# Wafer transfer robot for a carrier station

## Who needs it, and why
Builders of 300 mm coating tools need a robot that takes wafers from a carrier, centres them and sets them down on a hand-over stage, round the clock in a clean room.

## What it must do
- Carry 1 kg: the host's fork plus one wafer
- Reach: wafer centre at least 520 mm from the turning axis
- Drawn in with a wafer, stay inside a circle of 290 mm radius, connectors' housing included
- Wafer plane from 750 to 1,030 mm above the track datum
- Turn through at least 300°
- Speed: 500 mm/s vertically, 240°/s turning, 1 m/s at the hand in mid-reach
- Centre each wafer within 0.5 mm before turning, and report that it is aboard
- Never sink when power fails or the host stops it

## What it must fit
- Track: four carriages, tops 5 mm above the datum, M5 holes at x ±119 and ±151, y ±125 and ±162
- Station marks on the track's bed at x −107, y −142.5 and −153.5, to be read
- Fork: two 3 mm pins 60 apart; two M4 screws 70 apart, 34 ahead of the pins, and one central, 24 ahead. The wafer's centre lies 248 ahead of the pins and 7 above the seat
- Power: the host's 200 V servo amplifiers, and 24 V DC at no more than 2 A

## Environment
- Air may only flow inward at the robot's gaps, even while it moves. The host has a floor exhaust underneath
- The robot works behind interlocked doors

## Business limits
- 200 a year
- Factory cost no more than €9,000
- Mass no more than 60 kg
- We are a precision machining and sheet-metal shop. There is no money for moulds or casting patterns, and one fitter must build and service it with hand tools

The designer's answer:

**What the circle and the carrier ask for**

The wafer's centre must travel from inside the 290 mm circle, so at most 140 mm from the axis with its rim included, out to 520 mm. That is at least 380 mm of straight travel. The plane must rise 280 mm. I put the lift and turning drive inside a round column and the reach on top.

A straight slide would fit the circle, but it leaves a slot about 380 mm long open beside the wafer. A two-link arm has only narrow round gaps, so I take the arm.

With equal links L, the wafer centre lies at 308 + 2L·sin θ. The working range is θ = −49.5° to 75.5°. Links of 110 mm would reach 521 mm, but folded they leave the rim at 308 − 167 + 150 = 291 mm, outside the circle. Links of 140 mm give 579 mm out and a folded rim at 245 mm.

**One motor for three arm joints**

Motors at elbow and wrist would each add about 1.5 kg with a reducer, plus cables through the joints. The cost limit decides against them. One 100 W servo turns the lower link through a 1.5:1 belt and a 50:1 strain-wave reducer. A fixed 68-tooth pulley drives 34 teeth at the elbow, and a fixed 17 drives 34 at the wrist. The elbow turns back twice the shoulder's angle and the wrist once forward, so the hand stays straight.

The motor's 3,000 rpm over 75 is 240°/s, which moves the hand at 0.28 × 4.19 = 1.17 m/s in mid-reach. Bringing 1 kg to that in 0.1 s takes 0.28² × 42 = 3.3 N m, against 16 N m rated. The rest is for the links and the drive.

A blocked fork is worse. The amplifier is limited to 34 N m, which is 34/0.0541 = 630 N in the elbow belt. At the shoulder pulley's key it is 4,530 N on 13 × 2 mm, or 174 MPa. That pulley is therefore 7075 aluminium; the other arm pulleys are 6061. The belt's rating must still be checked against the 630 N.

**Pivots that do not nod**

At full reach the payload puts 9.81 × 0.445 = 4.4 N m on the elbow. Elbow and wrist each run on a preloaded back-to-back pair of angular contact bearings with load centres 24 mm apart, so the payload alone loads each of the elbow's by about 180 N. Ground spacers keep the preload, and a picked shim lets the next link nip the outer rings.

**A lift that cannot drop**

I allow 30 kg of moving mass, or 294 N. A belt lift on a 30-tooth pulley would get only 1.27/0.0239 = 53 N from a 400 W servo, so it needs a reducer. A 10 mm lead screw gives about 700 N after losses and 500 mm/s at 3,000 rpm. With 11 J estimated at full speed, the equivalent mass is 88 kg, so the spare 400 N accelerates it at 4.5 m/s².

The brake sits in the motor, beside the screw. One broken belt would then drop the load, so two run side by side. Holding the weight takes 294 × 0.01/2π = 0.47 N m.

The screw stands 98 mm from the plane of the two rails. At 2,100 N peak that is 206 N m, or about 1 kN on each of four guide carriages rated 26.5 kN. Urethane buffers end the travel.

**Turning far enough, with a hollow middle**

Endless turning would need a slip ring. The brief needs 300°, so a coiled harness through a hollow 50:1 reducer serves 330°. A 200 W servo with a 1.5:1 belt gives 33 N m rated, under the reducer's 39. I estimate 0.9 kg m² with the arm out; full speed in 0.2 s then takes 19 N m.

A vane darkens a sensor half a degree past each end, and the drive brakes at 98 N m. With the arm drawn in, an estimated 5 J takes 5/98 rad, or 2.9° of the 4.4° left before a pin meets its block. The spare 1.5° give sensor and amplifier 6 ms to react, which is not yet shown. With the arm out it is about 8 J and 4.7°, so full turning speed is for the drawn-in arm.

**Centring on the way home**

A powered aligner adds an axis, which the cost limit discourages. Instead, two sprung acetal pushers meet the rim as the arm draws back, in the last 4 mm of its travel. Friction on a 0.13 kg wafer is about 0.5 N at a coefficient of 0.4; the spring is estimated at 1.1 to 3 N. The pushers can retreat 12 mm, which outlasts the arm's end buffer. Dowels or a shoulder locate every joint from turntable to lips. A light beam between two prongs crosses the drawn-in wafer at least 8 mm inside its rim and reports it aboard.

**Keeping dirt in the column**

A bellows flexes and sheds, so two covers telescope with a 6.5 mm gap. At full speed downward they displace π × 0.142² × 0.5 = 32 l/s. A fan rated 62 l/s in free air draws through the base plate into the floor exhaust.

**Cables that hang and coil**

A cable chain would rub. The lift's cables hang in a free loop of 60 mm radius, 8.6 diameters of the thickest. Above, three cables form a four-turn coil that opens and closes with rotation. Motor power passes through the connector box; 24 V is fused there. Two relays in series feed the lift brake, so a stop or a broken wire closes it.

**Two hundred a year without moulds**

A cast column would need patterns, so the frame is three uprights milled from 6061 bar between a base plate and a ring. Aluminium also serves the mass limit. Links are pocketed from plate; the lower one's bearing seat and dowel holes are finished in one set-up. The arm's pulleys and pivot posts are turned. The column's covers are cut and rolled 5052 sheet; the box and the sheet brackets are 304, which needs no coating. The folded pieces keep one inside bend radius, 2 mm. Motors, reducers, rails, screw, bearings, belts and sensors are bought.

**Building it and getting back in**

1. Fit rails, carriage plates and lift drive to the base, then the rear upright and ring.
2. Fit the rotation unit, lower covers, top ring and wide upper cover.
3. Build the reach unit on the bench, where its belt is open to the side, and lower it through the top ring. Close the narrow cover.
4. Fit the arm from shoulder to hand, then bridge, sensor post and box.

For service, a hatch lifts off keyholes and the narrow upper cover unhooks. Each arm belt is tightened by a cam with a spanner. Another cam keeps the fork's aim when the fork base is refitted.

**Check against the brief**

- **Payload, 1 kg:** takes 3.3 of 16 N m; the links' and drive's share is to be worked out, sag at full reach to be tested.
- **Reach:** met, 579 mm.
- **Circle:** met, 259 mm at the rear corner of the box's lid; the folded hand needs 251.
- **Wafer plane:** met, 744 to 1,044 mm between the limit sensors, for 750 to 1,030.
- **Turning:** met, 330°.
- **Speeds:** met by gearing, at 500 mm/s, 240°/s with the arm drawn in, and 1.17 m/s.
- **Centring within 0.5 mm:** to be tested.
- **Wafer aboard:** to be tested with the host's fork, which must leave the beam's line clear.
- **No sinking:** brake and twin belts provided; the brake's rating and the drop before it closes must be worked out, and holding is to be tested.
- **Track and fork:** met, hole for hole. Reading the station marks is to be tested.
- **24 V supply:** met, 1.35 of 2 A: fan 0.83, brake 0.3, the rest 0.22.
- **Inward air:** to be tested against the real exhaust pressure. The links open to the column only through bearings, so the arm's gaps still need an air path.
- **Mass:** estimated 52 kg; to be weighed.
- **Round the clock:** life of belts, reducers and flexing cables not shown; to be calculated from the host's cycle.
- **Cost:** not costed; to be added up against €9,000 before release. One reach motor, passive centring and no moulds or patterns serve it.
- **Tooling and labour:** no moulds or patterns needed; build and service by one fitter to be tested.

Weak spots remain. The rotation's stop pin absorbs only about 1 J, so it depends on the sensor and braking; for a power cut near the end it needs a bigger buffer. Turns with the arm out must be slower, which the buyer has yet to accept. The arm has no brake and can be pushed by hand. A sideways crash at peak turning torque puts 98/0.579 × 0.308 = 52 N m on the wrist, far beyond its running load, so the belt must be checked afterwards. At 1.9 kN in a 9 mm belt, turning torque also needs a lower limit with the arm out.

design.py (build123d, millimetres) builds the pieces and their assembly, and ends with product, the parts list, where each made piece names the folder of its shop programs. Its other words: bodies: what moves as one, the first standing still; joins: how the copies of a body hold; joints: a tree, each at 0 in the pose drawn; stops: copies that meet at the end of a range; couples: gears, screws, belts and cables; springs: their two ends; cables: drawn only; order: each copy with the way it comes from, and how far; show: about six seconds of the product at work; stands: false if it is held, hung or bolted down; mounted: what a wall, door or bench holds; yearly: how many are made in a year; spec: the ratings, loads, sizes and flows of such a product; drives: what moves each axis; tools: tool points with their payload; unit: two parts of one bought reducer or screw; tolerances: datums, sizes and fits that matter, by piece. Part 1 of 5:

FILE: design.py
"""Carrier station robot for 300 mm wafers: lift, turntable, belt-coupled two-link arm, centring bridge and sensor post."""

import math
from contextlib import contextmanager

from build123d import *


def polar(radius, *angles):
    return [(radius * math.cos(math.radians(a)), radius * math.sin(math.radians(a))) for a in angles]


def bolt_circle(diameter, count, start=0):
    return polar(diameter / 2, *(start + 360 * k / count for k in range(count)))


def grid(xs, ys):
    return [(x, y) for x in xs for y in ys]


def both(size, middle=0):
    return middle - size, middle + size


def shifted(points, dx=0, dy=0):
    return [(x + dx, y + dy) for x, y in points]


def belt_centres(teeth, first, second):
    """Distance between two pulleys that an endless belt of so many teeth spans."""
    straight = BELT_PITCH * (teeth - (first + second) / 2)
    return (straight + math.sqrt(straight**2 - 2 * (BELT_PITCH * (first - second) / math.pi) ** 2)) / 4


def pitch_radius(teeth):
    return teeth * BELT_PITCH / (2 * math.pi)


def tip_diameter(teeth):
    return round(2 * (pitch_radius(teeth) - BELT_LAND), 2)


# ---- Standards -------------------------------------------------------------------------------------------------
PITCH = {2: 0.4, 3: 0.5, 4: 0.7, 5: 0.8, 6: 1, 8: 1.25}
TAP_DRILL = {2: 1.6, 3: 2.5, 4: 3.3, 5: 4.2, 6: 5, 8: 6.8}
CLEARANCE = {2: 2.4, 3: 3.4, 4: 4.5, 5: 5.5, 6: 6.6}
COUNTERBORE = {2: 4.4, 3: 6.5, 4: 8, 5: 10, 6: 11}
CAP_HEAD = {2: (3.8, 1.5), 3: (5.5, 2.5), 4: (7, 3), 5: (8.5, 4), 6: (10, 5), 8: (13, 6)}  # ISO 4762: head, key
BUTTON_HEAD = {3: (5.7, 1.65, 2), 4: (7.6, 2.2, 2.5)}  # ISO 7380: head, height, key
SUNK_HEAD = {3: (6.72, 2), 4: (8.96, 2.5), 5: (11.2, 3)}  # ISO 10642: head, key
DOWELS = {"Dowel": (4, 10), "Fork pin": (3, 10), "Pivot dowel": (3, 8), "Pusher dowel": (2.5, 8)}  # ISO 2338: diameter, length
PLAY, PRESS, SLIP, LEAD_IN = 0.03, 0.02, 0.01, 0.5  # off the shaft of a slip fit; off the hole of a pressed pin or ring; on the hole that slips over a dowel; chamfer of seats and shaft ends
DOWEL_PLACE = 0.02  # diameter of the zone in which a dowel's hole lies
THIN_NUT = {4: (7, 2), 5: (8, 2.5), 6: (10, 3)}  # ISO 4035: flats, height
CABLE_BUSH = (8, 10, 4.5, 15, 1)  # bore, outside, length under the flange, flange, its thickness
LUG = (8, 1.6, 4.2, 14)  # ring terminal M4: palm, its thickness, tube, reach from the screw
CLINCH_NUTS = {3: (4.2, 0.9, 6.3, 1.5), 4: (5.4, 0.9, 7.9, 2)}  # shank, its length, body, its height
WASHER = (4.3, 9, 0.8)  # ISO 7089 M4
BEND_R = 2  # inside radius of all sheet bends
BELT_PITCH, BELT_W, BELT_BACK, BELT_LAND = 5, 9, 1.17, 0.57
BELT_TEETH = {"Lift": 66, "Rotation": 60, "Reach": 40, "Elbow": 112, "Wrist": 85}
HTD = dict(name="HTD 5M", tooth=(1.49, 2.06), groove=(1.6, 2.2))  # radius and height; ISO 13050 H5M. These belts lie ahead of a reducer or the screw, or under steady load
GT = dict(name="5GT", tooth=(1.49, 1.93), groove=(1.47, 1.93))  # the arm's high-torque belts run in zero-backlash grooves, which seat each tooth and nip its flanks
GROOVE_TIP, GROOVE_FLARE = 0.45, (10, 6)  # radius at a groove's mouth and a belt tooth's root; the flanks' flare up to 25 teeth, and above
TOOTH_FACE, RIM = 11, 1.5  # RIM is the thickness of a pulley's flange
BEARINGS = {"6201": (12, 18.4, 32, 10), "62201": (12, 18.4, 32, 14), "6802": (15, 17.9, 24, 5), "6902": (15, 19.2, 28, 7), "71804": (20, 23.8, 32, 7)}  # bore, inner ring, outside, width
KEYS = {8: (3, 3, 1.8), 12: (4, 4, 2.5), 14: (5, 5, 3), 15: (5, 5, 3)}  # DIN 6885 by shaft: width, height, depth in the shaft

# ---- Pose and ranges -------------------------------------------------------------------------------------------
TURN, SHOULDER = 2, -14.5  # turntable from +x; lower link from the turntable's x
LIFT_RANGE, TURN_RANGE, SHOULDER_RANGE, PUSH_STROKE = (-230, 80), (-60, 270), (-35, 90), 12  # the lift has 15 of room past each end, for its buffers

# ---- Base plate ------------------------------------------------------------------------------------------------
BASE_X, BASE_Y, BASE_T, BASE_CORNER = 346, 340, 12, 0.5
RELIEF_X, RELIEF_Y, RELIEF_DEPTH = 101, 118, 5  # corners that sit on the host's track carriages
HOST_HOLES, HOST_PINS = grid((119, 151), (125, 162)), grid((133,), (137, 151))  # in each corner; the box cover comes off for the two under it
SPARE_HOLES = grid((-158, -145), (144,))
HOLE_BREAK = 0.3  # countersink on the holes that lie open to the hand
NOTCH_Y, NOTCH_R, NOTCH_DEPTH = 146, 9, 5
JACK_SCREWS = [(-163, 54), (142, 152)]  # level the plate on the host
BASE_EARTH = (164, 100)  # under the box
LINE_CLIPS = [(-51, -153, -90), (51, -153, -80), (107, -126, -52), (141, -94, -48), (155, -79, -45)]  # x, y, way to the screw
SADDLES = [(144, -147), (157, -37)]
# Two reflective fibre heads look down through block and plate, beside the host's track carriage, and read the station marks on the track's bed
FIBRE_WINDOW, FIBRE_LOCK = -2, 2  # across the block: where the light leaves, and the screw that bears on the head's flat
FIBRE_SHANK, FIBRE_SLEEVE, FIBRE_FLAT = (4, 6.5), (2, 8.5), 0.5  # diameter and reach into the block
FIBRE_BLOCK, FIBRE_AT, FIBRE_PITCH, FIBRE_Z, FIBRE_SCREWS = (12, 36, 18), (-105, -148), 11, 9, grid((0,), both(13.5))
FIBRE_HEAD = (8, 12, 22)  # flats, their length, length in all
FIBRE_WINDOWS, FIBRE_LOCKS = (grid((x,), both(FIBRE_PITCH / 2)) for x in (FIBRE_WINDOW, FIBRE_LOCK))
CLIP_D, CLIP_W, CLIP_T, CLIP_REACH = 8, 5, 1, 9
# A down stroke displaces 32 l/s. The fan draws more, out through the plate into the host's floor exhaust, so air only ever flows inward at the gaps
FAN, FAN_AT, FAN_FLANGE, FAN_HOLES, FAN_STRUT, FAN_BLADES = (92, 38, 88, 40), (82, -6), 4, grid(both(41.25), both(41.25)), 4, 7  # side, depth, duct, hub
GRILLE_SLOT, GRILLE_PITCH = 10, 13

# ---- Frame ------------------------------------------------------------------------------------------
FRAME_TOP = 590
UPRIGHT_H, UPRIGHT_X, RAIL_Y, UPRIGHT_T, RAIL_SHOULDER = FRAME_TOP - BASE_T, (-22, 48), 110, 22, 3
UPRIGHT_BACK = RAIL_Y + UPRIGHT_T
UPRIGHT_FOOT, UPRIGHT_HEAD, UPRIGHT_DOWELS = grid((-12, 13, 38), (121,)), grid((-12, 38), (121,)), grid((0, 26), (121,))
SPINE_X, SPINE_W, SPINE_RIB, SPINE_SCREWS = (-137, -125), 50, 8, grid((-131,), both(15))
RING_T, RING_BORE, RING_LUG = 12, 228, (-78.5, 84)  # lug for the screw's top bearing: its end, its width
RAIL_W, RAIL_H, RAIL_L, RAIL_Z, RAIL_SINK = 23, 22, 530, 60, 9  # profile rail 25
RAIL_HOLES = [25 + 60 * k for k in range(9)]
BLOCK_W, BLOCK_H, BLOCK_L, BLOCK_STEEL, BLOCK_GAP, BLOCK_HOLES = 48, 40, 84, 58, 5.5, grid(both(17.5), both(17.5))
POST_D, SPIGOT, SPIGOT_SEAT = 16, (9, 2.5), 3  # all spacer posts, tapped M5 at both ends; those of the turntable are located by spigots

# ---- Lift drive -------------------------------------------------------------------------------------
SERVO_400 = dict(size=60, length=135, pilot=50, circle=70, hole=5.5, shaft=14, reach=30)  # with brake
SERVO_200 = dict(size=60, length=85, pilot=50, circle=70, hole=5.5, shaft=14, reach=30)
SERVO_100 = dict(size=40, length=82, pilot=30, circle=46, hole=4.5, shaft=8, reach=25)
SERVO_FLANGE, SERVO_PLUG = 8, (10, 14, 16)
SCREW_X, SCREW_D, SCREW_LEAD, SCREW_Z, SCREW_TOP = -98, 20, 10, 96, FRAME_TOP + 3
JOURNAL, JOURNAL_END, DRIVE_END, LOCK_NUT = 15, 53, 12, (22, 8)
NUT_D, NUT_L, NUT_FLANGE, NUT_HOLES = 36, 41, (58, 44, 10), polar(23.5, 45, 90, 135, 225, 270, 315)
SUPPORT_BODY, SUPPORT_FLANGE, SUPPORT_HOLES = (40, 17), (52, 15), bolt_circle(50, 4, 45)  # FK15 support unit
PEDESTAL, PEDESTAL_TUNNEL, PEDESTAL_FEET = (50, 96, 67), (60, 50), grid(both(15), both(39))
SUPPORT_Z = BASE_T + PEDESTAL[2]
SLEEVE_Z = SUPPORT_Z - SUPPORT_BODY[1] - 0.5
LIFT_TEETH, LIFT_FACE, PULLEY_HUB = 30, 20, 8
LIFT_CENTRES = belt_centres(BELT_TEETH["Lift"], LIFT_TEETH, LIFT_TEETH)
LIFT_MOTOR_X = SCREW_X + LIFT_CENTRES
MOTOR_POST_L, MOTOR_BASE_X, MOTOR_BASE_W, MOTOR_BASE_T = 35, (-66, 33), 108, 10
MOTOR_POSTS, TENSION, BELT_SLACK = grid((-30, 19), both(46)), 2, 6  # how far a motor's plate slides out; and in, for a belt to pass the flanges
LIFT_MOTOR_Z = BASE_T + MOTOR_POST_L + MOTOR_BASE_T
ADJUSTER, ADJUSTER_HOLES, LIFT_ADJUSTER = (12, 24, 12), grid((0,), both(7.5)), (-58, -38)
BUFFER_D, BUFFER_H, BUFFER_STUD = 20, 35, (6, 9)  # a pair, struck on its whole faces, gives about 400 N/mm; it takes the 11 J of full speed in 8, or in 10 with the motor still driving
LOW_BUFFERS, HIGH_BUFFERS = grid((-56,), both(14)), grid((SCREW_X,), both(29))

# ---- Carriage, heights from its lower edge ------------------------------------------------------------
CAR_Z, CAR_X, SLIDE_H, SLIDE_T = 322, 66, 337, 12
CAR_OUT = RAIL_Y - BLOCK_H
CAR_IN = CAR_OUT - SLIDE_T
BLOCK_Z, SLIDE_WINDOWS = (30, 130), [(80, 60, 44), (230, 80, 64)]  # windows: height of the middle, width, height
SIDE_H, SIDE_T, SIDE_SCREWS, CARRIAGE_EARTH = 160, 10, (18, 88, 130), (-20, 30)
STRIKER_X, STRIKER_W, STRIKER_T, STRIKER_SCREWS = (-68, -42), 84, 10, both(33)  # covers the lower buffers wherever the motor base is set
HOUSING_Z, HOUSING_H, HOUSING_W, HOUSING_END, HOUSING_SCREWS = 113, 40, 80, -122, grid(both(32), (10, 30))
TERMINAL_Y, TERMINAL_Z, TERMINAL_LEGS, TERMINAL_SCREWS, TERMINAL_SOCKETS = (-58, 28), 130, (32, 30), grid((-48, 16), (-20,)), (-37, 6)
TERMINAL_X = 20

# ---- Cables that flex -------------------------------------------------------------------------------
SQUEEZE, CLAMP_L, CLAMP_H = 0.5, 14, 10  # a clamp's grooves are so much shallower than their cables
# The lift's loop hangs by its weight between a clamp on the guard and one on the carriage, and rolls at 8.6 diameters.
LOOP_R, LOOP_L, LOOP_X, LOOP_CLAMP_W, LOOP_SCREWS = 60, 370, 88, 38, both(15.5)  # LOOP_L hangs free between the clamps
LOOP = {"power": (7, -8), "encoders": (7, 1), "sensors": (4.5, 9.5)}  # diameter, place in the clamp
LOOP_BRACKET, LOOP_BRACKET_Z, LOOP_BRACKET_SCREWS = (32, 22), 60, grid((38, 52), (0,))  # bracket: its inner end, its height
GUARD_Y, GUARD_H, GUARD_FOOT, GUARD_T, GUARD_SCREWS = 2 * LOOP_R + LOOP["power"][0] - SQUEEZE - CAR_OUT, 302, 24, 2, grid(both(10), (16,))
GUARD_CLAMP_Z, GUARD_FLANGE = (110, 294), (14, 8)  # clamps: behind it, before it; flange: depth, start
# The turntable's three cables lie side by side in a preformed coil under the pipe. It opens and closes by the turn (R 31 to 39), so they bend and do not twist.
COIL_R, COIL_TURNS, COIL_PITCH, COIL_LEAD_IN = 32, 4, 18, 48
COIL_CLAMP_AT, COIL_CLAMP_W, COIL_SCREWS = (36, 175), 30, both(11.5)
HARNESS = {"power": (4.5, -6), "encoder": (4.5, 0), "beam": (3, 6)}  # diameter, place in the clamp
IN_PIPE_R, IN_PIPE = 6, {"power": 120, "encoder": 240, "beam": 360}
RELIEF = (0.6, 10, 26, 2)  # the rubber bush at each end of the pipe: oversize, length, flange, its thickness

# ---- Home and limit sensors -------------------------------------------------------------------------
SENSOR_H, SENSOR_PITCH, SENSOR_GAP, SHEET_T, FLAG_T = 31.5, 19, 9.5, 1.5, 1  # SENSOR_GAP: from the bracket to a flag's edge
BRACKET_LEGS, BRACKET_W, BRACKET_SCREWS = (18, 46), 30, grid((11.5,), both(8))
LIFT_SENSOR_AT, LIFT_FLAG_X, FLAG_L, LIMIT_LEAD = (-90, CAR_OUT + FLAG_T / 2), (-48, -36), 22, 5  # each limit trips 5 before its buffers, and stays dark beyond
LOW_FLAG_Z = BASE_T + SENSOR_H - CAR_Z - LIFT_RANGE[0] - LIMIT_LEAD + FLAG_L / 2
TOP_FLAG_Z = FRAME_TOP - SENSOR_H - CAR_Z - LIFT_RANGE[1] + LIMIT_LEAD - FLAG_L / 2
LIFT_FLAG_SCREWS, TOP_FLAG_SCREWS, UPRIGHT_CLIPS = grid(LIFT_FLAG_X, (30,)), grid(LIFT_FLAG_X, (TOP_FLAG_Z,)), grid((125,), (200, 440))
# The rotation's vane darkens its sensor from just past each end of the range to the stop, so the drive brakes before the pin meets the block. Home is its clockwise edge.
TURN_SENSOR_X, TURN_OVERRUN, VANE_BORE = 86.5, 0.5, 92
VANE = (TURN_OVERRUN - TURN - TURN_RANGE[0], 360 - TURN_OVERRUN - TURN - TURN_RANGE[1])
VANE_SCREWS = polar(55, *both(8, sum(VANE) / 2))

# ---- Rotation ---------------------------------------------------------------------------------------
GEAR_25 = dict(flange=115, thick=9, circle=102, body=90, depth=27.5, face=21, end=-33.5, bore=29, shaft=35, output=76, out_circle=57, m=4, input=42, in_circle=35.5)
GEAR_17 = dict(flange=84, thick=7, circle=74, body=64, depth=28.5, face=20, end=-35.5, bore=19, shaft=24, output=54, out_circle=40, m=3, input=32, in_circle=25.5)
GEAR_RATIO, PILOT = 50, 2  # PILOT: how deep a part sits over a reducer's output or input
DECK_Z, DECK_T = CAR_Z + SLIDE_H, 16
DECK_OUTLINE = [(-72, -74), (72, -74), (105, -24), (105, 24), (72, 74), (-72, 74)]
DECK_SCREWS, DECK_DOWELS, DECK_CABLE = (-40, 0, 40), both(20), (84, 27)
DECK_TOP = DECK_Z + DECK_T
TURN_TEETH, TURN_MOTOR_TEETH, TURN_PULLEY_L = 36, 24, 21.5
TURN_CENTRES = belt_centres(BELT_TEETH["Rotation"], TURN_TEETH, TURN_MOTOR_TEETH)
TURN_PULLEY_Z = DECK_TOP + GEAR_25["end"] + PILOT - TURN_PULLEY_L
TURN_PLATE_Z, TURN_PLATE_T, TURN_PLATE_X, TURN_PLATE_SCREWS = 604, 12, (24, 106), (34, 56)
TURN_ADJUSTER_X = 9
FLANGE_D, FLANGE_T, FLANGE_Z = 142, 12, DECK_TOP + GEAR_25["face"] - PILOT
PIPE_D, PIPE_BORE, PIPE_L, PIPE_FLANGE, PIPE_SCREWS = 27, 23, 93, (44, 3), bolt_circle(35, 3)
PIPE_TOP = FLANGE_Z + FLANGE_T + PIPE_FLANGE[1]
STOP_R, STOP_BLOCK, STOP_TOOTH, STOP_SCREWS = 65, (12, 30, 8), (8, 17), grid((0,), both(10))
STOP_PIN_R, STOP_PIN, STOP_STUD = 63, (14, 9), (8, FLANGE_T)  # pin and block meet 5 degrees past each end of the range
STOP_ANGLE = 180 - TURN - (sum(TURN_RANGE) / 2 + 180)
LOWER_SPACERS, UPPER_SPACERS, LOWER_SPACER_L, UPPER_SPACER_L = polar(62, 0, 120, 240), polar(62, 90, 210, 330), 94, 52
RING_POSTS = grid(both(62), both(62))

# ---- Reach drive ------------------------------------------------------------------------------------
REACH_PLATE_D, REACH_PLATE_T, REACH_PLATE_Z = 148, 8, FLANGE_Z + FLANGE_T + LOWER_SPACER_L
REACH_TEETH, REACH_MOTOR_TEETH, REACH_PULLEY_L = 24, 16, 23
REACH_CENTRES = belt_centres(BELT_TEETH["Reach"], REACH_TEETH, REACH_MOTOR_TEETH)
REACH_MOTOR_SCREWS, REACH_TRAVEL = bolt_circle(SERVO_100["circle"], 4, 45), (1.5, 3)  # how far the motor slides out, and in
REACH_SLIDE, REACH_LUG, REACH_ADJUSTER = (42, 5), (10, 12, 10), (-18, -43)  # slide: side, thickness
BEAM_SOCKET, BEAM_SOCKET_AT, REACH_EARTH = (24, 7, 6), (-44, 36), (6, 30)
AXLE_D, AXLE_FLANGE, AXLE_SCREWS, AXLE_DOWELS = 17, (38, 6), bolt_circle(28, 4, 45), bolt_circle(28, 2)

# ---- Column top ------------------------------------------------------------------------------------------------
COVER_T, COVER_GAP = 1.5, 0.4
EDGE_BREAK = 0.2  # brushed onto the cut edges of the covers and the box's panel
UPPER_R, UPPER_Z, UPPER_TOP, SEAM = 150, 458, 870, 98
CROWN_Z, CROWN_H, CROWN_WEB, CROWN_LIP, CROWN_BORE, CROWN_RIM = 854, 18, 8, 1.7, 150, 12
RING_POST_L = CROWN_Z + CROWN_H - CROWN_WEB - DECK_TOP
TABLE_D, TABLE_T, TABLE_BOSS, TABLE_SEAT, TABLE_EDGE = 244, 10, 14, 10, 2.5
TABLE_Z = REACH_PLATE_Z + REACH_PLATE_T + UPPER_SPACER_L
TABLE_TOP, REACH_GEAR_Z = TABLE_Z + TABLE_BOSS + TABLE_T, TABLE_Z + TABLE_SEAT
REACH_PULLEY_Z = REACH_GEAR_Z + GEAR_17["end"] + PILOT - REACH_PULLEY_L
TABLE_SLOT, TABLE_GROOVE, TABLE_CHANNEL = (61, 67), 100, (8, 7)  # way of the post's leads
# A hardened pin in the lower link runs in a groove in the turntable and meets a urethane buffer just past each end of the shoulder's range.
# A buffer takes the 1.1 J of full speed in 2.3 degrees, at 50 N m on the reducer
REACH_STOP_R, REACH_STOP_ANGLE, REACH_STOP_PIN, REACH_STOP_GROOVE, REACH_OVERRUN = 50, 170, (8, 30), (9, 17), 0.2
REACH_STOPS = [REACH_STOP_ANGLE + SHOULDER + end + past for end, past in zip(SHOULDER_RANGE, both(REACH_OVERRUN))]
REACH_BUFFER, REACH_BUFFER_SEAT = (7, 10, 16), (11, 13, 2.5)  # the seat leaves it room to bulge
# A proximity sensor in the groove's floor sees the pin over the last 4 degrees inward. Its edge is the encoder's datum, and while it is on the arm only creeps
REACH_SENSOR, REACH_SENSOR_AT = (5, 0.5, 25), polar(REACH_STOP_R, REACH_STOPS[0])  # thread, pitch, length

# ---- Covers ----------------------------------------------------------------------------------------------------
SEAM_OFFSET, SEAM_SCREWS, HOOK_RISE, STRIP_T, STRIP_ANGLE, STRIP_Z = 2, (556, 696, 838), 8, 3, 4, (546, 850)
CROWN_SEAM_Z, CROWN_SCREW_Z, WIDE_SCREWS, NARROW_SCREWS = 859, 864, (-45, 45), (180,)
LOWER_R, LOWER_Z, LOWER_TOP = 142, BASE_T + 1, FRAME_TOP + RING_T
LOWER_SCREWS, KEYHOLE_Z, KEYHOLE = (221, 367), 151, (4, 8.5, 5.5)  # keyhole: its screw, its eye, and how far that lies under the screw
HATCH, HATCH_TOP, HATCH_STEP, HATCH_CORNER, HATCH_SCREWS, HATCH_SCREW_Z = (95, 168), 127, (100.5, 68), 11, (104, 164), 88
HATCH_KEYHOLE, HATCH_SPLAY, HATCH_OPENING = (3, 9.5, 6.5), 1.8, (108, 160, 119)  # the eyes lie outward, as the screws splay; opening: from, to, top
CABLE_WINDOW = (11, 50, 56)  # from, to, top
STUD_D, HATCH_STUD_L, BOX_STUD_L = 12, 90, 200
FIXING_BLOCK, FIXING_Z = (44, 46, 11), {-1: 118, 1: 136}  # by side
FIXING_MOUNT, FIXING_TAPS, FIXING_SPARE = grid(both(13), (-15,)), grid(both(13), (6,)), grid((-14, 0, 14), (-5,)) + [(0, -19)]
FIXING_PIN_HOLE = (0, 2)
FIXING_FACE = UPRIGHT_BACK + FIXING_BLOCK[2]
SHELF_W, SHELF_L, SHELF_Z, SHELF_T, SHELF_BACK, SHELF_HOLES, SHELF_STEP = 40, 77, 105, 11, (7, 34), (40, 71), 34

# ---- Connector box ---------------------------------------------------------------------------------------------
BOX_X, BOX_Y, BOX_Z, BOX_TOP, BOX_TAIL, BOX_LIP = 214, 10, 17, 212, (-6, -8), 14  # tails: x of the long side's end, y of the short side's
BOX_FACE = LOWER_R + COVER_T
BOX_BACK, HATCH_FACE = BOX_FACE + SHEET_T, BOX_FACE + COVER_T
BOX_SIDE_SCREWS, BOX_BACK_SCREWS, BOX_LIPS, BOX_NOTCH = (34, 202), (98, 189), (149, 64), ((162, 182), 27)
BOX_EARTH = (196, 100)  # on its floor
PANEL_T, PANEL_TIP, PANEL_SCREWS = 1, 45, [(158, 19), (203, 19), (203, 136), (74, 136)]
SIGNAL_SOCKET, SUPPLY_SOCKET, LIFT_SOCKET, ARM_SOCKET = (31, 9, 6), (23, 11, 7), (36, 14, 9), (28, 17, 9)  # mouth: length, width, height
SOCKET_EAR, SOCKET_FLANGE, SOCKET_BACK = 3.5, 3, 8
SIGNAL_AT, SUPPLY_AT, AMPLIFIER_AT, AMPLIFIER = [(158, 54), (158, 105), (146, 105)], (187, 116), (186, 66), (26, 62, 36)
PLATE, PLATE_AT, PLATE_SCREWS, PLATE_WINDOW, PLATE_KEYHOLE = (132, 68), (140, 124), grid(both(59), (-22, 27)), (108, 58), (3, 6.5, 5)
LIFT_SOCKET_AT, ARM_SOCKET_AT, BOX_CLIPS = (38, -3), (14, -5), [(176, 171, 90), (76, 171, 180)]  # sockets from the plate's middle
BOARD, BOARD_HOLES, BOARD_SPACER = (104, 54, 1.6), [(-46, -21), (-46, 21), (48.5, -21), (48.5, 21)], 15
BOARD_PLUGS = {
    "lift": (27, -3), "arm": (3, 3), "signal": (-22, 22), "supply": (-33, 14), "fibre": (-15.5, 14), "home": (-11.5, 6), "top": (-23, 6), "carriage": (-11.5, -2), "fan": (-25, -2)}

# ---- Arm -------------------------------------------------------------------------------------------------------
LINK_L, LID_T, LINK_GAP = 140, 3, 1
LOWER_LINK_Z, LOWER_LINK_H, LOWER_ENDS, LOWER_WALL, LOWER_FLOOR = REACH_GEAR_Z + GEAR_17["face"] - PILOT, 36, (64, 43), 7, 10
UPPER_LINK_Z, UPPER_LINK_H, UPPER_ENDS, UPPER_WALL, UPPER_FLOOR = LOWER_LINK_Z + LOWER_LINK_H + LINK_GAP, 26, (36, 36), 6, 5
HAND_Z = UPPER_LINK_Z + UPPER_LINK_H + LINK_GAP
# inside the links
SHOULDER_TEETH, ELBOW_TEETH, FIXED_TEETH, WRIST_TEETH = 68, 34, 17, 34
# The shoulder pulley takes the whole drive torque when the fork is blocked: at the 34 N m to which the amplifier is limited, 630 N in the belt and 175 MPa at the key.
ELBOW_BELT_W, ELBOW_FACE, SHOULDER_BOSS, SHOULDER_HOLES = 12, 12.5, (26, 3), (22, bolt_circle(62, 6, 30))
FIXED_FACE, WRIST_FACE = 10, 11.5  # the elbow pulley's flange below and the wrist hub's above keep the wrist belt on its idler and clear of its tensioner
# Elbow and wrist each run on a matched pair of angular contact bearings, back to back: their load centres lie 24 apart, and clamping the inner rings closes the preload.
# The rings are sold up to 0.25 under width, so each journal ends short of them, and a shim is picked that stands proud of the hub for the next link to nip the outer rings.
HUB_D, HUB_SEAT, HUB_LEDGE, HUB_SCREWS, SPACER_L = 50, 1, 29, bolt_circle(42, 4, 45), 5
BEARING_STACK = 2 * BEARINGS["71804"][3] + SPACER_L
HUB_SHIM, HUB_NIP = (28, 31.9, 0.2), 0.02
HUB_BORE = BEARING_STACK + HUB_SHIM[2] - HUB_NIP
RING_TOP = BEARING_STACK - HUB_BORE
# Unevenly set dowels let each hub and the elbow post go on one way only. The belts go on with the links folded in line and the hand square to them; a tooth off shows as 10 degrees.
HUB_DOWELS, PIVOT_DOWELS = polar(21, 0, 165), [(8.5, 0), (-7, 0)]
PIVOT_FOOT, PIVOT_SCREWS, FIXED_BORE, WASHER_T, END_GAP = 23.5, bolt_circle(14, 4, 45), 12, 3, 1
ELBOW_HUB_L, WRIST_HUB_L, SHOULDER_PULLEY_L, FIXED_PULLEY_L, KEY_L = 24, 21, 20.5, 18, {12: 10, 15: 18}  # keys by shaft
AXLE_BEARING_Z = PILOT + 1.5  # in the lower link, clear of the reducer's input shaft
SHOULDER_PULLEY_Z = LOWER_LINK_Z + AXLE_BEARING_Z + BEARINGS["6802"][3]
# Each belt has one ball bearing as its idler, on a slide that a cam sets and screws lock. It takes up 2.4 of belt either way; the other strand runs straight, so the tension does not turn the hand.
IDLER_HEAD, IDLER_SHIM, TENSIONER_T, LOWER_LEVEL, UPPER_LEVEL = (16, 2.5), (18, 0.5), 3, 10, 8.6  # levels: a belt's middle over the link's floor
CAM_D, CAM_HEAD, IDLER_SLIDE, FORK_THROW = 12, (10, 3), 2.5, 0.5  # head: flats, height; a cam's throw is the travel of what it sets
LOWER_IDLER, LOWER_CAM, LOWER_TENSIONER, LOWER_TENSIONER_SCREWS = (90, 20), (90, -24), ((77, 103), (-34, 28)), grid((82, 98), (-9,))
UPPER_IDLER, UPPER_CAM, UPPER_TENSIONER, UPPER_TENSIONER_SCREWS = (88, 8), (62, 17), ((50, 112), both(27)), grid((99, 108), both(23.5))
ELBOW_CLOCK, WRIST_CLOCK = -0.3, 1.3  # turn the hubs' grooves from their first dowel so that each straight strand holds whole teeth with the hand on its line
LINK_HOLE, LINK_PLUG = (94, 17), (165, 0)  # under the upper link; through the plug's thread the wrist hub is pushed off
# The wafer's centre on the host's fork, from the wrist. Its rim meets the pushers at shoulder -33.8, and their stroke outlasts the reach buffer's
WAFER_REACH, WAFER_Z = 308, 17
HAND_W, HAND_BACK, HAND_T, FORK_REACH, HAND_CORNER, FORK_AIM = 84, 35, 5, 101, 4, 5.5
HAND_SCREWS, FORK_PINS, FORK_HOLES = grid(both(36) + both(24), both(28)), grid(both(30), (60,)), [(-35, 94), (35, 94), (0, 84)]
FORK_PIVOT, FORK_CAM, FORK_CAM_ACCESS = (36, 0), (-29, 0), 16  # the fork base swings on a dowel, 0.4 degrees each way, and a cam keeps its aim through a refit

# ---- Centring bridge, in the turntable's axes --------------------------------------------------------------------
FOOT_Z, FOOT_TOP, BRIDGE_TOP = 876, 890, 1006
COLUMN_X, COLUMN_Y, HEEL_Y, HEEL_TOP = (-153, -124), (-73, -35), -95, 910
FOOT_OUTLINE = [(COLUMN_X[0], HEEL_Y), (-50, HEEL_Y), (-50, -62), (-85, 12), (-115, 32), (COLUMN_X[0], COLUMN_Y[1])]
FOOT_SKIRT_END = 16  # the skirt beside the turntable's rim ends on a land
FOOT_SCREWS, FOOT_DOWELS, COLUMN_SCREWS = [(-59, -85), (-88, -55), (-102, -3)], [(-72, -70), (-96, -28)], grid((-139,), (-84, -62, -45))
BEAM_Y, BEAM_Z, BEAM_END, BEAM_CORNER, WINDOW_X, WINDOW_Z = (-87, -58), 967, 113, (9, 21), 90, 990
BEAM_SCREWS, BEAM_HOLE, BEAM_PITCH = [(-146, 998), (-134, 998), (-146, 975)], 19, 35
# Dowels or a shoulder locate every joint from the turntable to the two lips, which must stand within 1 across and 2 in height
COLUMN_DOWELS, BEAM_DOWELS = [(-147, -90), (-131, -40)], [(-134, 972), (-148, 988)]
SOFFIT_HOLES = grid([*both(85), *((k + 0.5) * BEAM_PITCH for k in range(-2, 2))], (sum(BEAM_Y) / 2,)) + [(58, -66)]
# the pushers' slide
GUIDE_X, GUIDE_POCKET, GUIDE_Z, GUIDE_WALL, GUIDE_LID, GUIDE_LID_SCREWS = -107, 25, 980, 2, (-121, -82), grid((-87,), (-78, -65))
MINI_RAIL, MINI_BLOCK, MINI_H, MINI_HOLES = (7, 35, 4.8), (17, 22.5, 6.5), 8, grid(both(6), both(4))  # miniature rail 7
RAIL_LEDGE, RAIL_BED = 1, 12  # height of the shoulder that the rail is set against; width of its bed
TONGUE, TONGUE_LIP, PLATE_JOINT_SCREWS, PLATE_JOINT_DOWELS = (22, 24, 10), 2, both(4), both(8.5)  # the guide block and both holders meet the plate alike
SPRING_AT, SPRING_D, SPRING_WIRE, SPRING_SEAT, SPRING_SHAFT = (-52.5, 998), 6, 0.4, 6, (4, 20, 7, 3)  # shaft: shoulder, its length, head, its height
PUSHER_PLATE_T, LEG_X = 6, 101
PUSHER_PLATE_Y = BEAM_Y[1] + PUSH_STROKE
MINI_RAIL_END = BEAM_Y[0] + GUIDE_WALL + MINI_RAIL[1]
MINI_BLOCK_Y = MINI_RAIL_END - MINI_BLOCK[1] / 2 - 0.25
HOLDER, PUSHER_SCREWS, PUSHER_DOWELS, NUT_PLATE = (22, 28, 4), grid((0,), (10, 23)), grid(both(8), (16.5,)), (10, 21, 2)
HOLDER_SCREWS, HOLDER_DOWELS = (grid(xs, (PUSHER_PLATE_T / 2,)) for xs in (PLATE_JOINT_SCREWS, PLATE_JOINT_DOWELS))
PUSHER_T, PUSHER_TIP, PUSHER_TIP_W, PUSHER_LIP, PUSHER_ARC = 7, (46, 95), 11, (3, 5), 130
PUSHER_ROOT, PUSHER_REBATE = 1, (6.5, 2)  # rebate for the holder's screw heads: its end, its depth
PUSHER_BEND, PUSHER_STEP, PUSHER_WAIST = (30, 74), (6, 11), (38, 2)  # bend: from, to; steps of the outer edge: out, along; waist: start, depth

# ---- Sensor post: x runs outward along the post base, then along each prong ---------------------------------------
POST_ANGLE, POST_R, PRONG_ANGLE = 144.5, 226, -106.5
POST_BASE_X, POST_BASE_W, POST_BASE_H, RISER_T, RISER_H = (72, 183), 39, 18, 16, 15
POST_BASE_SCREWS, POST_BASE_DOWELS, RISER_SCREWS, POST_BASE_SPARE = grid((88, 111), both(13)), grid((99.5,), both(13)), grid((173,), both(12.5)), (158, 12)
DUCT_W, DUCT_DEPTH, DUCT_COVER_X, DUCT_COVER_SCREWS = 12, 11, 126, grid((134, 164), both(15))
LOWER_PRONG_T, UPPER_PRONG_T, PILLAR_D, PILLAR_L, PILLAR_BORE, PILLAR_SCREWS = 11, 10, 30, 68, 9, grid((0,), both(10.5))
PRONG_L, PRONG_W, PRONG_RIB, PRONG_TIP, PRONG_CHANNEL = 170, 33, 150, (-15, 5), (12, 6)
PRONG_COVER_X, PRONG_COVER_SCREWS = (22, 122), grid((32, 112), (-11.5,))
EYE_AT, EYE, EYE_SCREW, CAP_L, CAP_T, CAP_SCREWS = (152, -4), (18, 9, 3.5), -4, 46, 4, [(130, -11), (166, -10)]


# ---- Features that many pieces share -----------------------------------------------------------------------------
WAYS = {"+X": (1, 0, 0), "-X": (-1, 0, 0), "+Y": (0, 1, 0), "-Y": (0, -1, 0), "+Z": (0, 0, 1), "-Z": (0, 0, -1)}
ON_FLOOR, HANGING = (Align.CENTER, Align.CENTER, Align.MIN), (Align.CENTER, Align.CENTER, Align.MAX)


def spots(way, points, level=0):
    """Places on the face at that level which looks that way; a point gives the two other coordinates."""
    k = "XYZ".index(way[1])
    return [Plane((*p[:k], level, *p[k:]), (0, 1, 0) if k == 0 else (1, 0, 0), WAYS[way]).location for p in points]


def radial(angles, heights, radius):
    """Places on a cylinder about z that look outward, with y up."""
    return [Plane((*polar(radius, a)[0], z), (*polar(1, a + 90)[0], 0), (*polar(1, a)[0], 0)).location for a in angles for z in heights]


def slab(xs, ys, zs, mode=Mode.ADD):
    with Locations((min(xs), min(ys), min(zs))):
        Box(*(abs(b - a) for a, b in (xs, ys, zs)), align=Align.MIN, mode=mode)


def drilled(places, diameter, depth):
    with Locations(*places):
        Cylinder(diameter / 2, depth, align=HANGING, mode=Mode.SUBTRACT)


def coned(places, diameter, depth):
    with Locations(*places):
        Cone(diameter / 2 - depth, diameter / 2, depth, align=HANGING, mode=Mode.SUBTRACT)


def bored(places, diameter, depth):
    """A seat with its lead-in."""
    drilled(places, diameter, depth)
    coned(places, diameter + 2 * LEAD_IN, LEAD_IN)


def tapped(places, m, depth):
    """A blind thread, drilled three pitches deeper."""
    drilled(places, m, depth)
    drilled(places, TAP_DRILL[m], depth + 3 * PITCH[m])


def reamer(pin, pressed=False):
    """The size of a dowel's hole."""
    return round(DOWELS[pin][0] + (-PRESS if pressed else SLIP), 2)


def doweled(places, pressed=True, pin="Dowel"):
    """A blind reamed hole for half a dowel, drilled deeper than the reamer goes."""
    d, length = DOWELS[pin]
    depth = length / 2 + (not pressed)
    drilled(places, reamer(pin, pressed), depth)
    drilled(places, d - 0.1, depth + 1.5)


def counterbored(places, m, depth, sink):
    drilled(places, CLEARANCE[m], depth)
    drilled(places, COUNTERBORE[m], sink)


def countersunk(places, m, depth):
    drilled(places, CLEARANCE[m], depth)
    coned(places, SUNK_HEAD[m][0], (SUNK_HEAD[m][0] - CLEARANCE[m]) / 2)


def cut_out(places, outline, depth, proud=0):
    """Cuts a sketch into the piece at each place."""
    for place in places:
        extrude(place * outline.moved(Pos(0, 0, proud)), amount=depth + proud, dir=-Plane(place).z_dir, mode=Mode.SUBTRACT)


def slot(width, travel, angle=0):
    with BuildSketch() as outline:
        SlotCenterToCenter(travel, width, rotation=angle)
    return outline.sketch


def window(width, height, corner):
    with BuildSketch() as outline:
        RectangleRounded(width, height, corner)
    return outline.sketch


def hexagon(flats):
    with BuildSketch() as outline:
        RegularPolygon(flats / 2, 6, major_radius=False, rotation=30)
    return outline.sketch


def keyhole(m, eye, drop, aside=0):
    with BuildSketch() as outline:
        with Locations((0, -drop / 2)):
            SlotCenterToCenter(drop, CLEARANCE[m], rotation=90)
        with Locations((aside, -drop)):
            Circle(eye / 2)
    return outline.sketch


def lathe_section(outside, inside=(), edge=LEAD_IN):
    """Half the section of a turned piece. Each list is steps (diameter, from z, to z), rising; outer corners are chamfered."""
    loop = [(d / 2, z) for d, *zs in outside for z in zs] + [(d / 2, z) for d, *zs in inside or [(0, outside[0][1], outside[-1][2])] for z in zs][::-1]
    points = []
    for before, here, after in zip(loop[-1:] + loop, loop, loop[1:] + loop[:1]):
        back, on = Vector(before) - Vector(here), Vector(after) - Vector(here)
        size = min(edge, 0.4 * back.length, 0.4 * on.length)
        sharp = here[0] > 0 and back.cross(on).Z < 0
        points += [Vector(here) + way.normalized() * size for way in (back, on)] if sharp else [here]
    with BuildSketch(Plane.XZ) as section:
        Polygon(*points, align=None)
    return section.sketch


def angle_section(legs, thick, plane=Plane.XZ):
    """A bent angle: its outer corner at the plane's origin, its legs along the plane's x and y."""
    with BuildSketch(plane) as section:
        Polygon((0, 0), (legs[0], 0), (legs[0], thick), (thick, thick), (thick, legs[1]), (0, legs[1]), align=None)
        fillet(section.vertices().sort_by_distance((thick, thick, 0))[0], BEND_R)
        fillet(section.vertices().sort_by_distance((0, 0, 0))[0], BEND_R + thick)
    return section.sketch


def sector(radii, angles, heights, mode=Mode.ADD):
    """A piece of a tube about z."""
    with BuildSketch(Plane.XZ.rotated((0, 0, angles[0]))) as section:
        with Locations((radii[0], heights[0])):
            Rectangle(radii[1] - radii[0], heights[1] - heights[0], align=Align.MIN)
    revolve(section.sketch, Axis.Z, angles[1] - angles[0], mode=mode)


def groove(teeth, form):
    """A pulley's groove on +x: a round bottom, flared flanks, and a radius at the tip of each tooth."""
    tips, flare, (radius, depth) = tip_diameter(teeth) / 2, GROOVE_FLARE[teeth > 25], form["groove"]
    bottom, along, across = Vector(tips - depth + radius, 0), Vector(polar(1, flare)[0]), Vector(polar(1, flare + 90)[0])
    foot = bottom + across * (radius + GROOVE_TIP)
    flank = math.sqrt((tips - GROOVE_TIP) ** 2 - foot.dot(across) ** 2) - foot.dot(along)
    centre = foot + along * flank  # of the tip's radius
    with BuildSketch() as outline:
        with BuildLine():
            RadiusArc(bottom - Vector(radius, 0), bottom + across * radius, radius)
            Line(bottom + across * radius, centre - across * GROOVE_TIP)
            RadiusArc(centre - across * GROOVE_TIP, centre.normalized() * tips, -GROOVE_TIP)
            Polyline(centre.normalized() * tips, centre.normalized() * (tips + 1), (tips + 1, 0))
            mirror(about=Plane.XZ)
        make_face()
    return outline.sketch


def toothed(teeth, z, face=TOOTH_FACE, clock=0, form=HTD):
    """Cuts a pulley's grooves, the first so many degrees from +x."""
    one = groove(teeth, form)
    with BuildSketch(Plane.XY.offset(z)) as grooves:
        with PolarLocations(0, teeth, clock):
            add(one)
    extrude(grooves.sketch, amount=face, mode=Mode.SUBTRACT)


def hub_keyway(bore, heights):
    width, height, depth = KEYS[bore]
    slab((0, bore / 2 + height - depth + 0.3), both(width / 2), heights, Mode.SUBTRACT)


def shaft_keyway(shaft, z):
    width, _, depth = KEYS[shaft]
    cut_out(spots("+X", [(0, z)], shaft / 2), slot(width, KEY_L[shaft] - width, 90), depth)


def link_outline(ends, inset=0):
    """Two round ends a link's length apart, and their tangents."""
    near, far = ends[0] - inset, ends[1] - inset
    lean = math.degrees(math.acos((near - far) / LINK_L))
    a, b = polar(near, lean, -lean), shifted(polar(far, lean, -lean), LINK_L)
    with BuildSketch() as outline:
        with BuildLine():
            ThreePointArc(a[0], (-near, 0), a[1])
            Line(a[1], b[1])
            ThreePointArc(b[1], (LINK_L + far, 0), b[0])
            Line(b[0], a[0])
        make_face()
    return outline.sketch


def lid_screws(ends, wall):
    near, far = ends[0] - wall / 2, ends[1] - wall / 2
    lean = math.degrees(math.acos((near - far) / LINK_L))
    return polar(near, 135, 225) + shifted(polar(far, 45, -45), LINK_L) + shifted(polar(0.6 * near + 0.4 * far, lean, -lean), 0.4 * LINK_L)


def opposite(points):
    return points + [(-x, -y) for x, y in points]


def corners(points):
    return [(sx * x, sy * y) for x, y in points for sx, sy in grid((1, -1), (1, -1))]


def turned_by(points, angle):
    c, s = polar(1, angle)[0]
    return [(x * c - y * s, x * s + y * c) for x, y in points]


def socket_screws(mouth):
    return grid(both(mouth[0] / 2 + SOCKET_EAR), (0,))


def socket_cut_out(places, mouth, thick):
    cut_out(places, window(mouth[0] + 0.6, mouth[1] + 0.6, 0.8), thick)
    drilled([place * Pos(p) for place in places for p in socket_screws(mouth)], CLEARANCE[2], thick)


SERVO_HOLES = bolt_circle(SERVO_400["circle"], 4, 45)
STUDS = polar(LOWER_R - STUD_D / 2, *HATCH_SCREWS, 0)
CLIP_SCREWS = [shifted(polar(CLIP_REACH, way), x, y)[0] for x, y, way in LINE_CLIPS]
LIFT_SENSOR_SCREWS = shifted(turned_by(BRACKET_SCREWS, 180), *LIFT_SENSOR_AT)
SLIDE_SLOT_Z = TURN_PLATE_Z + TURN_PLATE_T / 2 - CAR_Z
SEAM_ANGLES = [side * SEAM + way * SEAM_OFFSET for side in (1, -1) for way in (1, -1)]
MINI_RAIL_Y = MINI_RAIL_END - MINI_RAIL[1] / 2
MINI_RAIL_HOLES = grid((0,), both(7.5, -2))
REACH_BUFFERS = [Rot(0, 0, angle) * Pos(REACH_STOP_R, way * (REACH_STOP_PIN[0] + REACH_BUFFER[1]) / 2) * Rot(0, 0, 90 - 90 * way) for angle, way in zip(REACH_STOPS, (-1, 1))]  # y points away from the pin
BOX_BACK_NUTS = shifted(PLATE_SCREWS, *PLATE_AT) + [(x, z) for x, z, _ in BOX_CLIPS]
AMPLIFIER_SCREWS = grid(both(AMPLIFIER[0] / 2 - 4), both(AMPLIFIER[1] / 2 + 4))
PRONG = Pos(POST_R, 0) * Rot(0, 0, PRONG_ANGLE)


# ---- Base and frame --------------------------------------------------------------------------------------------
def make_base_plate():
    with BuildPart() as plate:
        Box(BASE_X, BASE_Y, BASE_T, align=ON_FLOOR)
        cut_out(spots("-Z", corners([(BASE_X / 2, BASE_Y / 2)])), window(BASE_X - 2 * RELIEF_X, BASE_Y - 2 * RELIEF_Y, 8), RELIEF_DEPTH)
        drilled(spots("-Z", corners([(BASE_X / 2 + NOTCH_R - NOTCH_DEPTH, NOTCH_Y)])), 2 * NOTCH_R, BASE_T)
        fillet(plate.edges().filter_by(Axis.Z).filter_by(lambda upright: abs(upright.center().X) > BASE_X / 2 - 1 or abs(upright.center().Y) > BASE_Y / 2 - 1), BASE_CORNER)
        for places, diameter in ((corners(HOST_HOLES), CLEARANCE[5]), (corners(HOST_PINS) + SPARE_HOLES, CLEARANCE[3])):
            drilled(spots("-Z", places), diameter, BASE_T)
            coned(spots("+Z", places, BASE_T), diameter + 2 * HOLE_BREAK, HOLE_BREAK)
        drilled(spots("-Z", JACK_SCREWS), 6, BASE_T)
        drilled(spots("-Z", CLIP_SCREWS + shifted(FIBRE_SCREWS, *FIBRE_AT)), 3, BASE_T)
        drilled(spots("-Z", SADDLES), 4, BASE_T)
        drilled(spots("-Z", shifted(FIBRE_WINDOWS, *FIBRE_AT)), CLEARANCE[5], BASE_T)
        # the frame's fastening
        counterbored(spots("-Z", opposite(UPRIGHT_FOOT) + SPINE_SCREWS + shifted(PEDESTAL_FEET, SCREW_X)), 6, BASE_T, 6.5)
        counterbored(spots("-Z", MOTOR_POSTS + STUDS), 5, BASE_T, 5.5)
        drilled(spots("-Z", LIFT_SENSOR_SCREWS + shifted(GUARD_SCREWS, LOOP_X, GUARD_Y) + shifted(FAN_HOLES, *FAN_AT) + [BASE_EARTH]), 4, BASE_T)
        for y in (GRILLE_PITCH * k for k in range(-3, 4)):  # the fan's grille
            cut_out(spots("-Z", shifted([FAN_AT], 0, y)), slot(GRILLE_SLOT, round(2 * math.sqrt((FAN[2] / 2) ** 2 - y**2)) - GRILLE_SLOT), BASE_T)
        doweled(spots("+Z", UPRIGHT_DOWELS, BASE_T))  # the back rail leads; the front one is set to the carriage
    return plate.part

def make_rail_upright():  # z = 0 on the base plate
    with BuildPart() as upright:
        slab(UPRIGHT_X, (RAIL_Y, UPRIGHT_BACK), (0, UPRIGHT_H))
        slab((RAIL_W / 2, UPRIGHT_X[1]), (RAIL_Y - RAIL_SHOULDER, RAIL_Y), (0, UPRIGHT_H))
        drilled(spots("-Y", [(0, RAIL_Z - BASE_T + z) for z in RAIL_HOLES], RAIL_Y), 6, UPRIGHT_T)
        tapped(spots("+Y", [(0, z - BASE_T) for z in LOWER_SCREWS + BOX_BACK_SCREWS], UPRIGHT_BACK), 4, 10)
        tapped(spots("+Y", [p for z in FIXING_Z.values() for p in shifted(FIXING_MOUNT, 0, z - BASE_T)], UPRIGHT_BACK), 4, 10)
        tapped(spots("-Z", UPRIGHT_FOOT) + spots("+Z", UPRIGHT_HEAD, UPRIGHT_H), 6, 13)
        tapped(spots("-X", shifted(UPRIGHT_CLIPS, 0, -BASE_T), UPRIGHT_X[0]), 3, 6)
        doweled(spots("-Z", UPRIGHT_DOWELS), pressed=False)
    return upright.part


def make_rear_upright():  # its rib backs the lower cover
    crest = -round(math.sqrt(LOWER_R**2 - (SPINE_RIB / 2) ** 2), 2)
    with BuildPart() as upright:
        slab(SPINE_X, both(SPINE_W / 2), (0, UPRIGHT_H))
        slab((crest, SPINE_X[0]), both(SPINE_RIB / 2), (0, UPRIGHT_H))
        tapped(spots("-X", [(0, z - BASE_T) for z in (KEYHOLE_Z, *LOWER_SCREWS)], crest), 4, 10)
        tapped(spots("-Z", SPINE_SCREWS) + spots("+Z", SPINE_SCREWS, UPRIGHT_H), 6, 13)
    return upright.part


def make_support_ring():  # ties the uprights and carries the screw's top bearing
    with BuildPart() as ring:
        with BuildSketch() as outline:
            Circle(LOWER_R - 0.5)
            Circle(RING_BORE / 2, mode=Mode.SUBTRACT)
            with Locations((RING_LUG[0], 0)):
                RectangleRounded(RING_LUG[0] + LOWER_R - 14, RING_LUG[1], 6, align=(Align.MAX, Align.CENTER))
            fillet(outline.vertices().filter_by(lambda v: abs(math.hypot(v.X, v.Y) - RING_BORE / 2) < 0.01 and v.X < 0), 8)
        extrude(amount=RING_T)
        counterbored(spots("+Z", opposite(UPRIGHT_HEAD) + SPINE_SCREWS, RING_T), 6, RING_T, 6.5)
        bored(spots("-Z", [(SCREW_X, 0)]), BEARINGS["6902"][2], RING_T)  # it comes down over the bearing, whose outer ring floats in it
        drilled(spots("-Z", HIGH_BUFFERS), BUFFER_STUD[0], RING_T)
        drilled(spots("-Z", LIFT_SENSOR_SCREWS), 4, RING_T)
    return ring.part


def spacer_post(length):
    with BuildPart() as post:
        revolve(lathe_section([(POST_D, 0, length)]), Axis.Z)
        tapped(spots("-Z", [(0, 0)]) + spots("+Z", [(0, 0)], length), 5, 12)
    return post.part


def located_post(length):  # a spigot at each end keeps the plates that it joins on one axis
    across, high = SPIGOT[0] - PLAY, SPIGOT[1]
    with BuildPart() as post:
        revolve(lathe_section([(across, -high, 0), (POST_D, 0, length), (across, length, length + high)]), Axis.Z)
        tapped(spots("-Z", [(0, 0)], -high) + spots("+Z", [(0, 0)], length + high), 5, 14)
    return post.part


def make_motor_post():
    return spacer_post(MOTOR_POST_L)


def make_ring_post():
    return spacer_post(RING_POST_L)


def make_lower_spacer():
    return located_post(LOWER_SPACER_L)


def make_upper_spacer():
    return located_post(UPPER_SPACER_L)


def cover_stud(length, heights, m):  # stands inside the lower cover and takes its screws
    with BuildPart() as stud:
        revolve(lathe_section([(STUD_D, 0, length)]), Axis.Z)
        tapped(spots("-Z", [(0, 0)]), 5, 12)
        drilled(spots("+X", [(0, z - BASE_T) for z in heights], STUD_D / 2), m, STUD_D)
    return stud.part


def make_hatch_stud():
    return cover_stud(HATCH_STUD_L, [HATCH_SCREW_Z], HATCH_KEYHOLE[0])


def make_box_stud():
    return cover_stud(BOX_STUD_L, BOX_SIDE_SCREWS, 4)


# ---- Lift -------------------------------------------------------------------------------------------
def make_screw_pedestal():
    length, width, height = PEDESTAL
    with BuildPart() as block:
        Box(length, width, height, align=ON_FLOOR)
        Box(length, *PEDESTAL_TUNNEL, align=ON_FLOOR, mode=Mode.SUBTRACT)
        bored(spots("+Z", [(0, 0)], height), SUPPORT_BODY[0], height)
        drilled(spots("+Z", SUPPORT_HOLES, height), 5, height)
        tapped(spots("-Z", PEDESTAL_FEET), 6, 13)
    return block.part


def make_motor_base():
    with BuildPart() as plate:
        slab(MOTOR_BASE_X, both(MOTOR_BASE_W / 2), (0, MOTOR_BASE_T))
        fillet(plate.edges().filter_by(Axis.Z), 4)
        drilled(spots("-Z", [(LIFT_MOTOR_X, 0)]), tip_diameter(LIFT_TEETH) + 7.4, MOTOR_BASE_T)  # the pulley's flanges pass
        drilled(spots("-Z", shifted(SERVO_HOLES, LIFT_MOTOR_X)), 5, MOTOR_BASE_T)
        drilled(spots("-Z", LOW_BUFFERS), BUFFER_STUD[0], MOTOR_BASE_T)
        drilled(spots("-Z", shifted(ADJUSTER_HOLES, *LIFT_ADJUSTER)), 4, MOTOR_BASE_T)
        cut_out(spots("-Z", shifted(MOTOR_POSTS, (BELT_SLACK - TENSION) / 2)), slot(CLEARANCE[5], BELT_SLACK + TENSION), MOTOR_BASE_T)
    return plate.part


def make_adjuster_block():  # its jack screw tightens a belt
    length, _, height = ADJUSTER
    with BuildPart() as block:
        Box(*ADJUSTER, align=ON_FLOOR)
        drilled(spots("-Z", ADJUSTER_HOLES), CLEARANCE[4], height)
        drilled(spots("+X", [(0, height / 2)], length / 2), 4, length)
    return block.part


def make_nut_housing():  # about the screw's axis
    face = -CAR_X - SCREW_X
    with BuildPart() as housing:
        slab((HOUSING_END - SCREW_X, face), both(HOUSING_W / 2), (0, HOUSING_H))
        chamfer(housing.edges().filter_by(Axis.Z).group_by(Axis.X)[0], 8)
        bored(spots("-Z", [(0, 0)]), NUT_D, HOUSING_H)
        tapped(spots("-Z", NUT_HOLES), 6, 12)
        tapped(spots("+X", HOUSING_SCREWS, face), 6, 12)
    return housing.part


def make_slide_plate():
    with BuildPart() as plate:
        slab(both(CAR_X), (0, SLIDE_T), (0, SLIDE_H))
        for z, width, height in SLIDE_WINDOWS:
            cut_out(spots("-Y", [(0, z)]), window(width, height, 12), SLIDE_T)
        drilled(spots("-Y", [p for z in BLOCK_Z for p in shifted(BLOCK_HOLES, 0, z)]), CLEARANCE[6], SLIDE_T)
        drilled(spots("-Y", grid(both(CAR_X - SIDE_T / 2), SIDE_SCREWS)), CLEARANCE[5], SLIDE_T)
        cut_out(spots("-Y", grid(TURN_PLATE_SCREWS, (SLIDE_SLOT_Z,))), slot(CLEARANCE[5], 2 * TENSION), SLIDE_T)
        drilled(spots("-Y", shifted(ADJUSTER_HOLES, TURN_ADJUSTER_X, SLIDE_SLOT_Z) + shifted(LOOP_BRACKET_SCREWS, 0, LOOP_BRACKET_Z)), 4, SLIDE_T)
        drilled(spots("-Y", LIFT_FLAG_SCREWS + TOP_FLAG_SCREWS + shifted(grid((0,), COIL_SCREWS), *COIL_CLAMP_AT)), 3, SLIDE_T)
        tapped(spots("+Z", grid(DECK_SCREWS, (SLIDE_T / 2,)), SLIDE_H), 6, 13)
        doweled(spots("+Z", grid(DECK_DOWELS, (SLIDE_T / 2,)), SLIDE_H))
    return plate.part


def make_side_plate():  # one carries the nut housing and the striker, the other the terminal
    with BuildPart() as plate:
        slab((0, SIDE_T), both(CAR_IN), (STRIKER_T, SIDE_H))
        drilled(spots("-X", shifted(HOUSING_SCREWS, 0, HOUSING_Z)), CLEARANCE[6], SIDE_T)
        drilled(spots("-X", shifted(TERMINAL_SCREWS, 0, TERMINAL_Z)), 3, SIDE_T)
        drilled(spots("-X", [CARRIAGE_EARTH]), 4, SIDE_T)
        edge = grid((SIDE_T / 2,), SIDE_SCREWS)
        tapped(spots("+Y", edge, CAR_IN) + spots("-Y", edge, -CAR_IN), 5, 10)
        tapped(spots("-Z", grid((SIDE_T / 2,), STRIKER_SCREWS), STRIKER_T), 5, 13)
    return plate.part


def make_striker_plate():  # under the nut housing's side plate; it lands on the lower buffers
    with BuildPart() as plate:
        slab(STRIKER_X, both(STRIKER_W / 2), (0, STRIKER_T))
        fillet(plate.edges().filter_by(Axis.Z), 3)
        counterbored(spots("-Z", grid((SIDE_T / 2 - CAR_X,), STRIKER_SCREWS)), 5, STRIKER_T, 5.5)
    return plate.part


def make_sensor_bracket():  # takes its sensor upright or across
    with BuildPart() as bracket:
        extrude(angle_section(BRACKET_LEGS, SHEET_T), amount=BRACKET_W / 2, both=True)
        drilled(spots("-Z", BRACKET_SCREWS), CLEARANCE[4], SHEET_T)
        drilled(spots("-X", shifted(bolt_circle(SENSOR_PITCH, 4), 0, SENSOR_H)), CLINCH_NUTS[3][0], SHEET_T)
    return bracket.part


def make_lift_flag():  # for home, at the low end; x as on the slide plate, y up
    (outer, top), (inner, _) = LIFT_FLAG_SCREWS
    tip, (low, high) = LIFT_SENSOR_AT[0] + SENSOR_GAP, both(FLAG_L / 2, LOW_FLAG_Z)
    with BuildPart() as flag:
        with BuildSketch():
            Polygon((inner + 6, top + 6), (outer - 6, top + 6), (outer - 6, -5), (tip, high), (tip, low), (-CAR_X, low), (outer + 4, -20), (inner + 6, top - 6), align=None)
            fillet(vertices(), 2)
        extrude(amount=FLAG_T)
        drilled(spots("-Z", LIFT_FLAG_SCREWS), CLEARANCE[3], FLAG_T)
    return flag.part


def make_top_flag():  # for the top limit
    tip, end = LIFT_SENSOR_AT[0] + SENSOR_GAP, LIFT_FLAG_X[1] + 6
    with BuildPart() as flag:
        with BuildSketch():
            with Locations(((tip + end) / 2, TOP_FLAG_Z)):
                RectangleRounded(end - tip, FLAG_L, 2)
        extrude(amount=FLAG_T)
        drilled(spots("-Z", TOP_FLAG_SCREWS), CLEARANCE[3], FLAG_T)
    return flag.part


def make_cable_guard():  # the loop's fixed leg hangs down its face at y = 0; a flange stiffens it
    (depth, start), outer = GUARD_FLANGE, BEND_R + GUARD_T
    with BuildPart() as guard:
        extrude(angle_section((depth, outer + 5), GUARD_T, Plane((LOOP_CLAMP_W / 2 + outer + 5, GUARD_T, start), (0, -1, 0), (0, 0, -1))), amount=GUARD_H - start, dir=(0, 0, 1))
        extrude(angle_section((GUARD_FOOT, GUARD_H), GUARD_T, Plane.YZ), amount=LOOP_CLAMP_W / 2, both=True)
        drilled(spots("-Z", GUARD_SCREWS), CLEARANCE[4], GUARD_T)
        drilled(spots("-Y", grid(LOOP_SCREWS, GUARD_CLAMP_Z)), CLINCH_NUTS[3][0], GUARD_T)
    return guard.part


def make_loop_bracket():  # holds the loop's moving leg; x as on the slide plate
    (start, height), end = LOOP_BRACKET, LOOP_X + LOOP_CLAMP_W / 2 + 2
    with BuildPart() as bracket:
        slab((start, end), (-GUARD_T, 0), both(height / 2))
        fillet(bracket.edges().filter_by(Axis.Y), 3)
        drilled(spots("+Y", LOOP_BRACKET_SCREWS), CLEARANCE[4], GUARD_T)
        drilled(spots("+Y", shifted(grid(LOOP_SCREWS, (0,)), LOOP_X)), CLINCH_NUTS[3][0], GUARD_T)
    return bracket.part
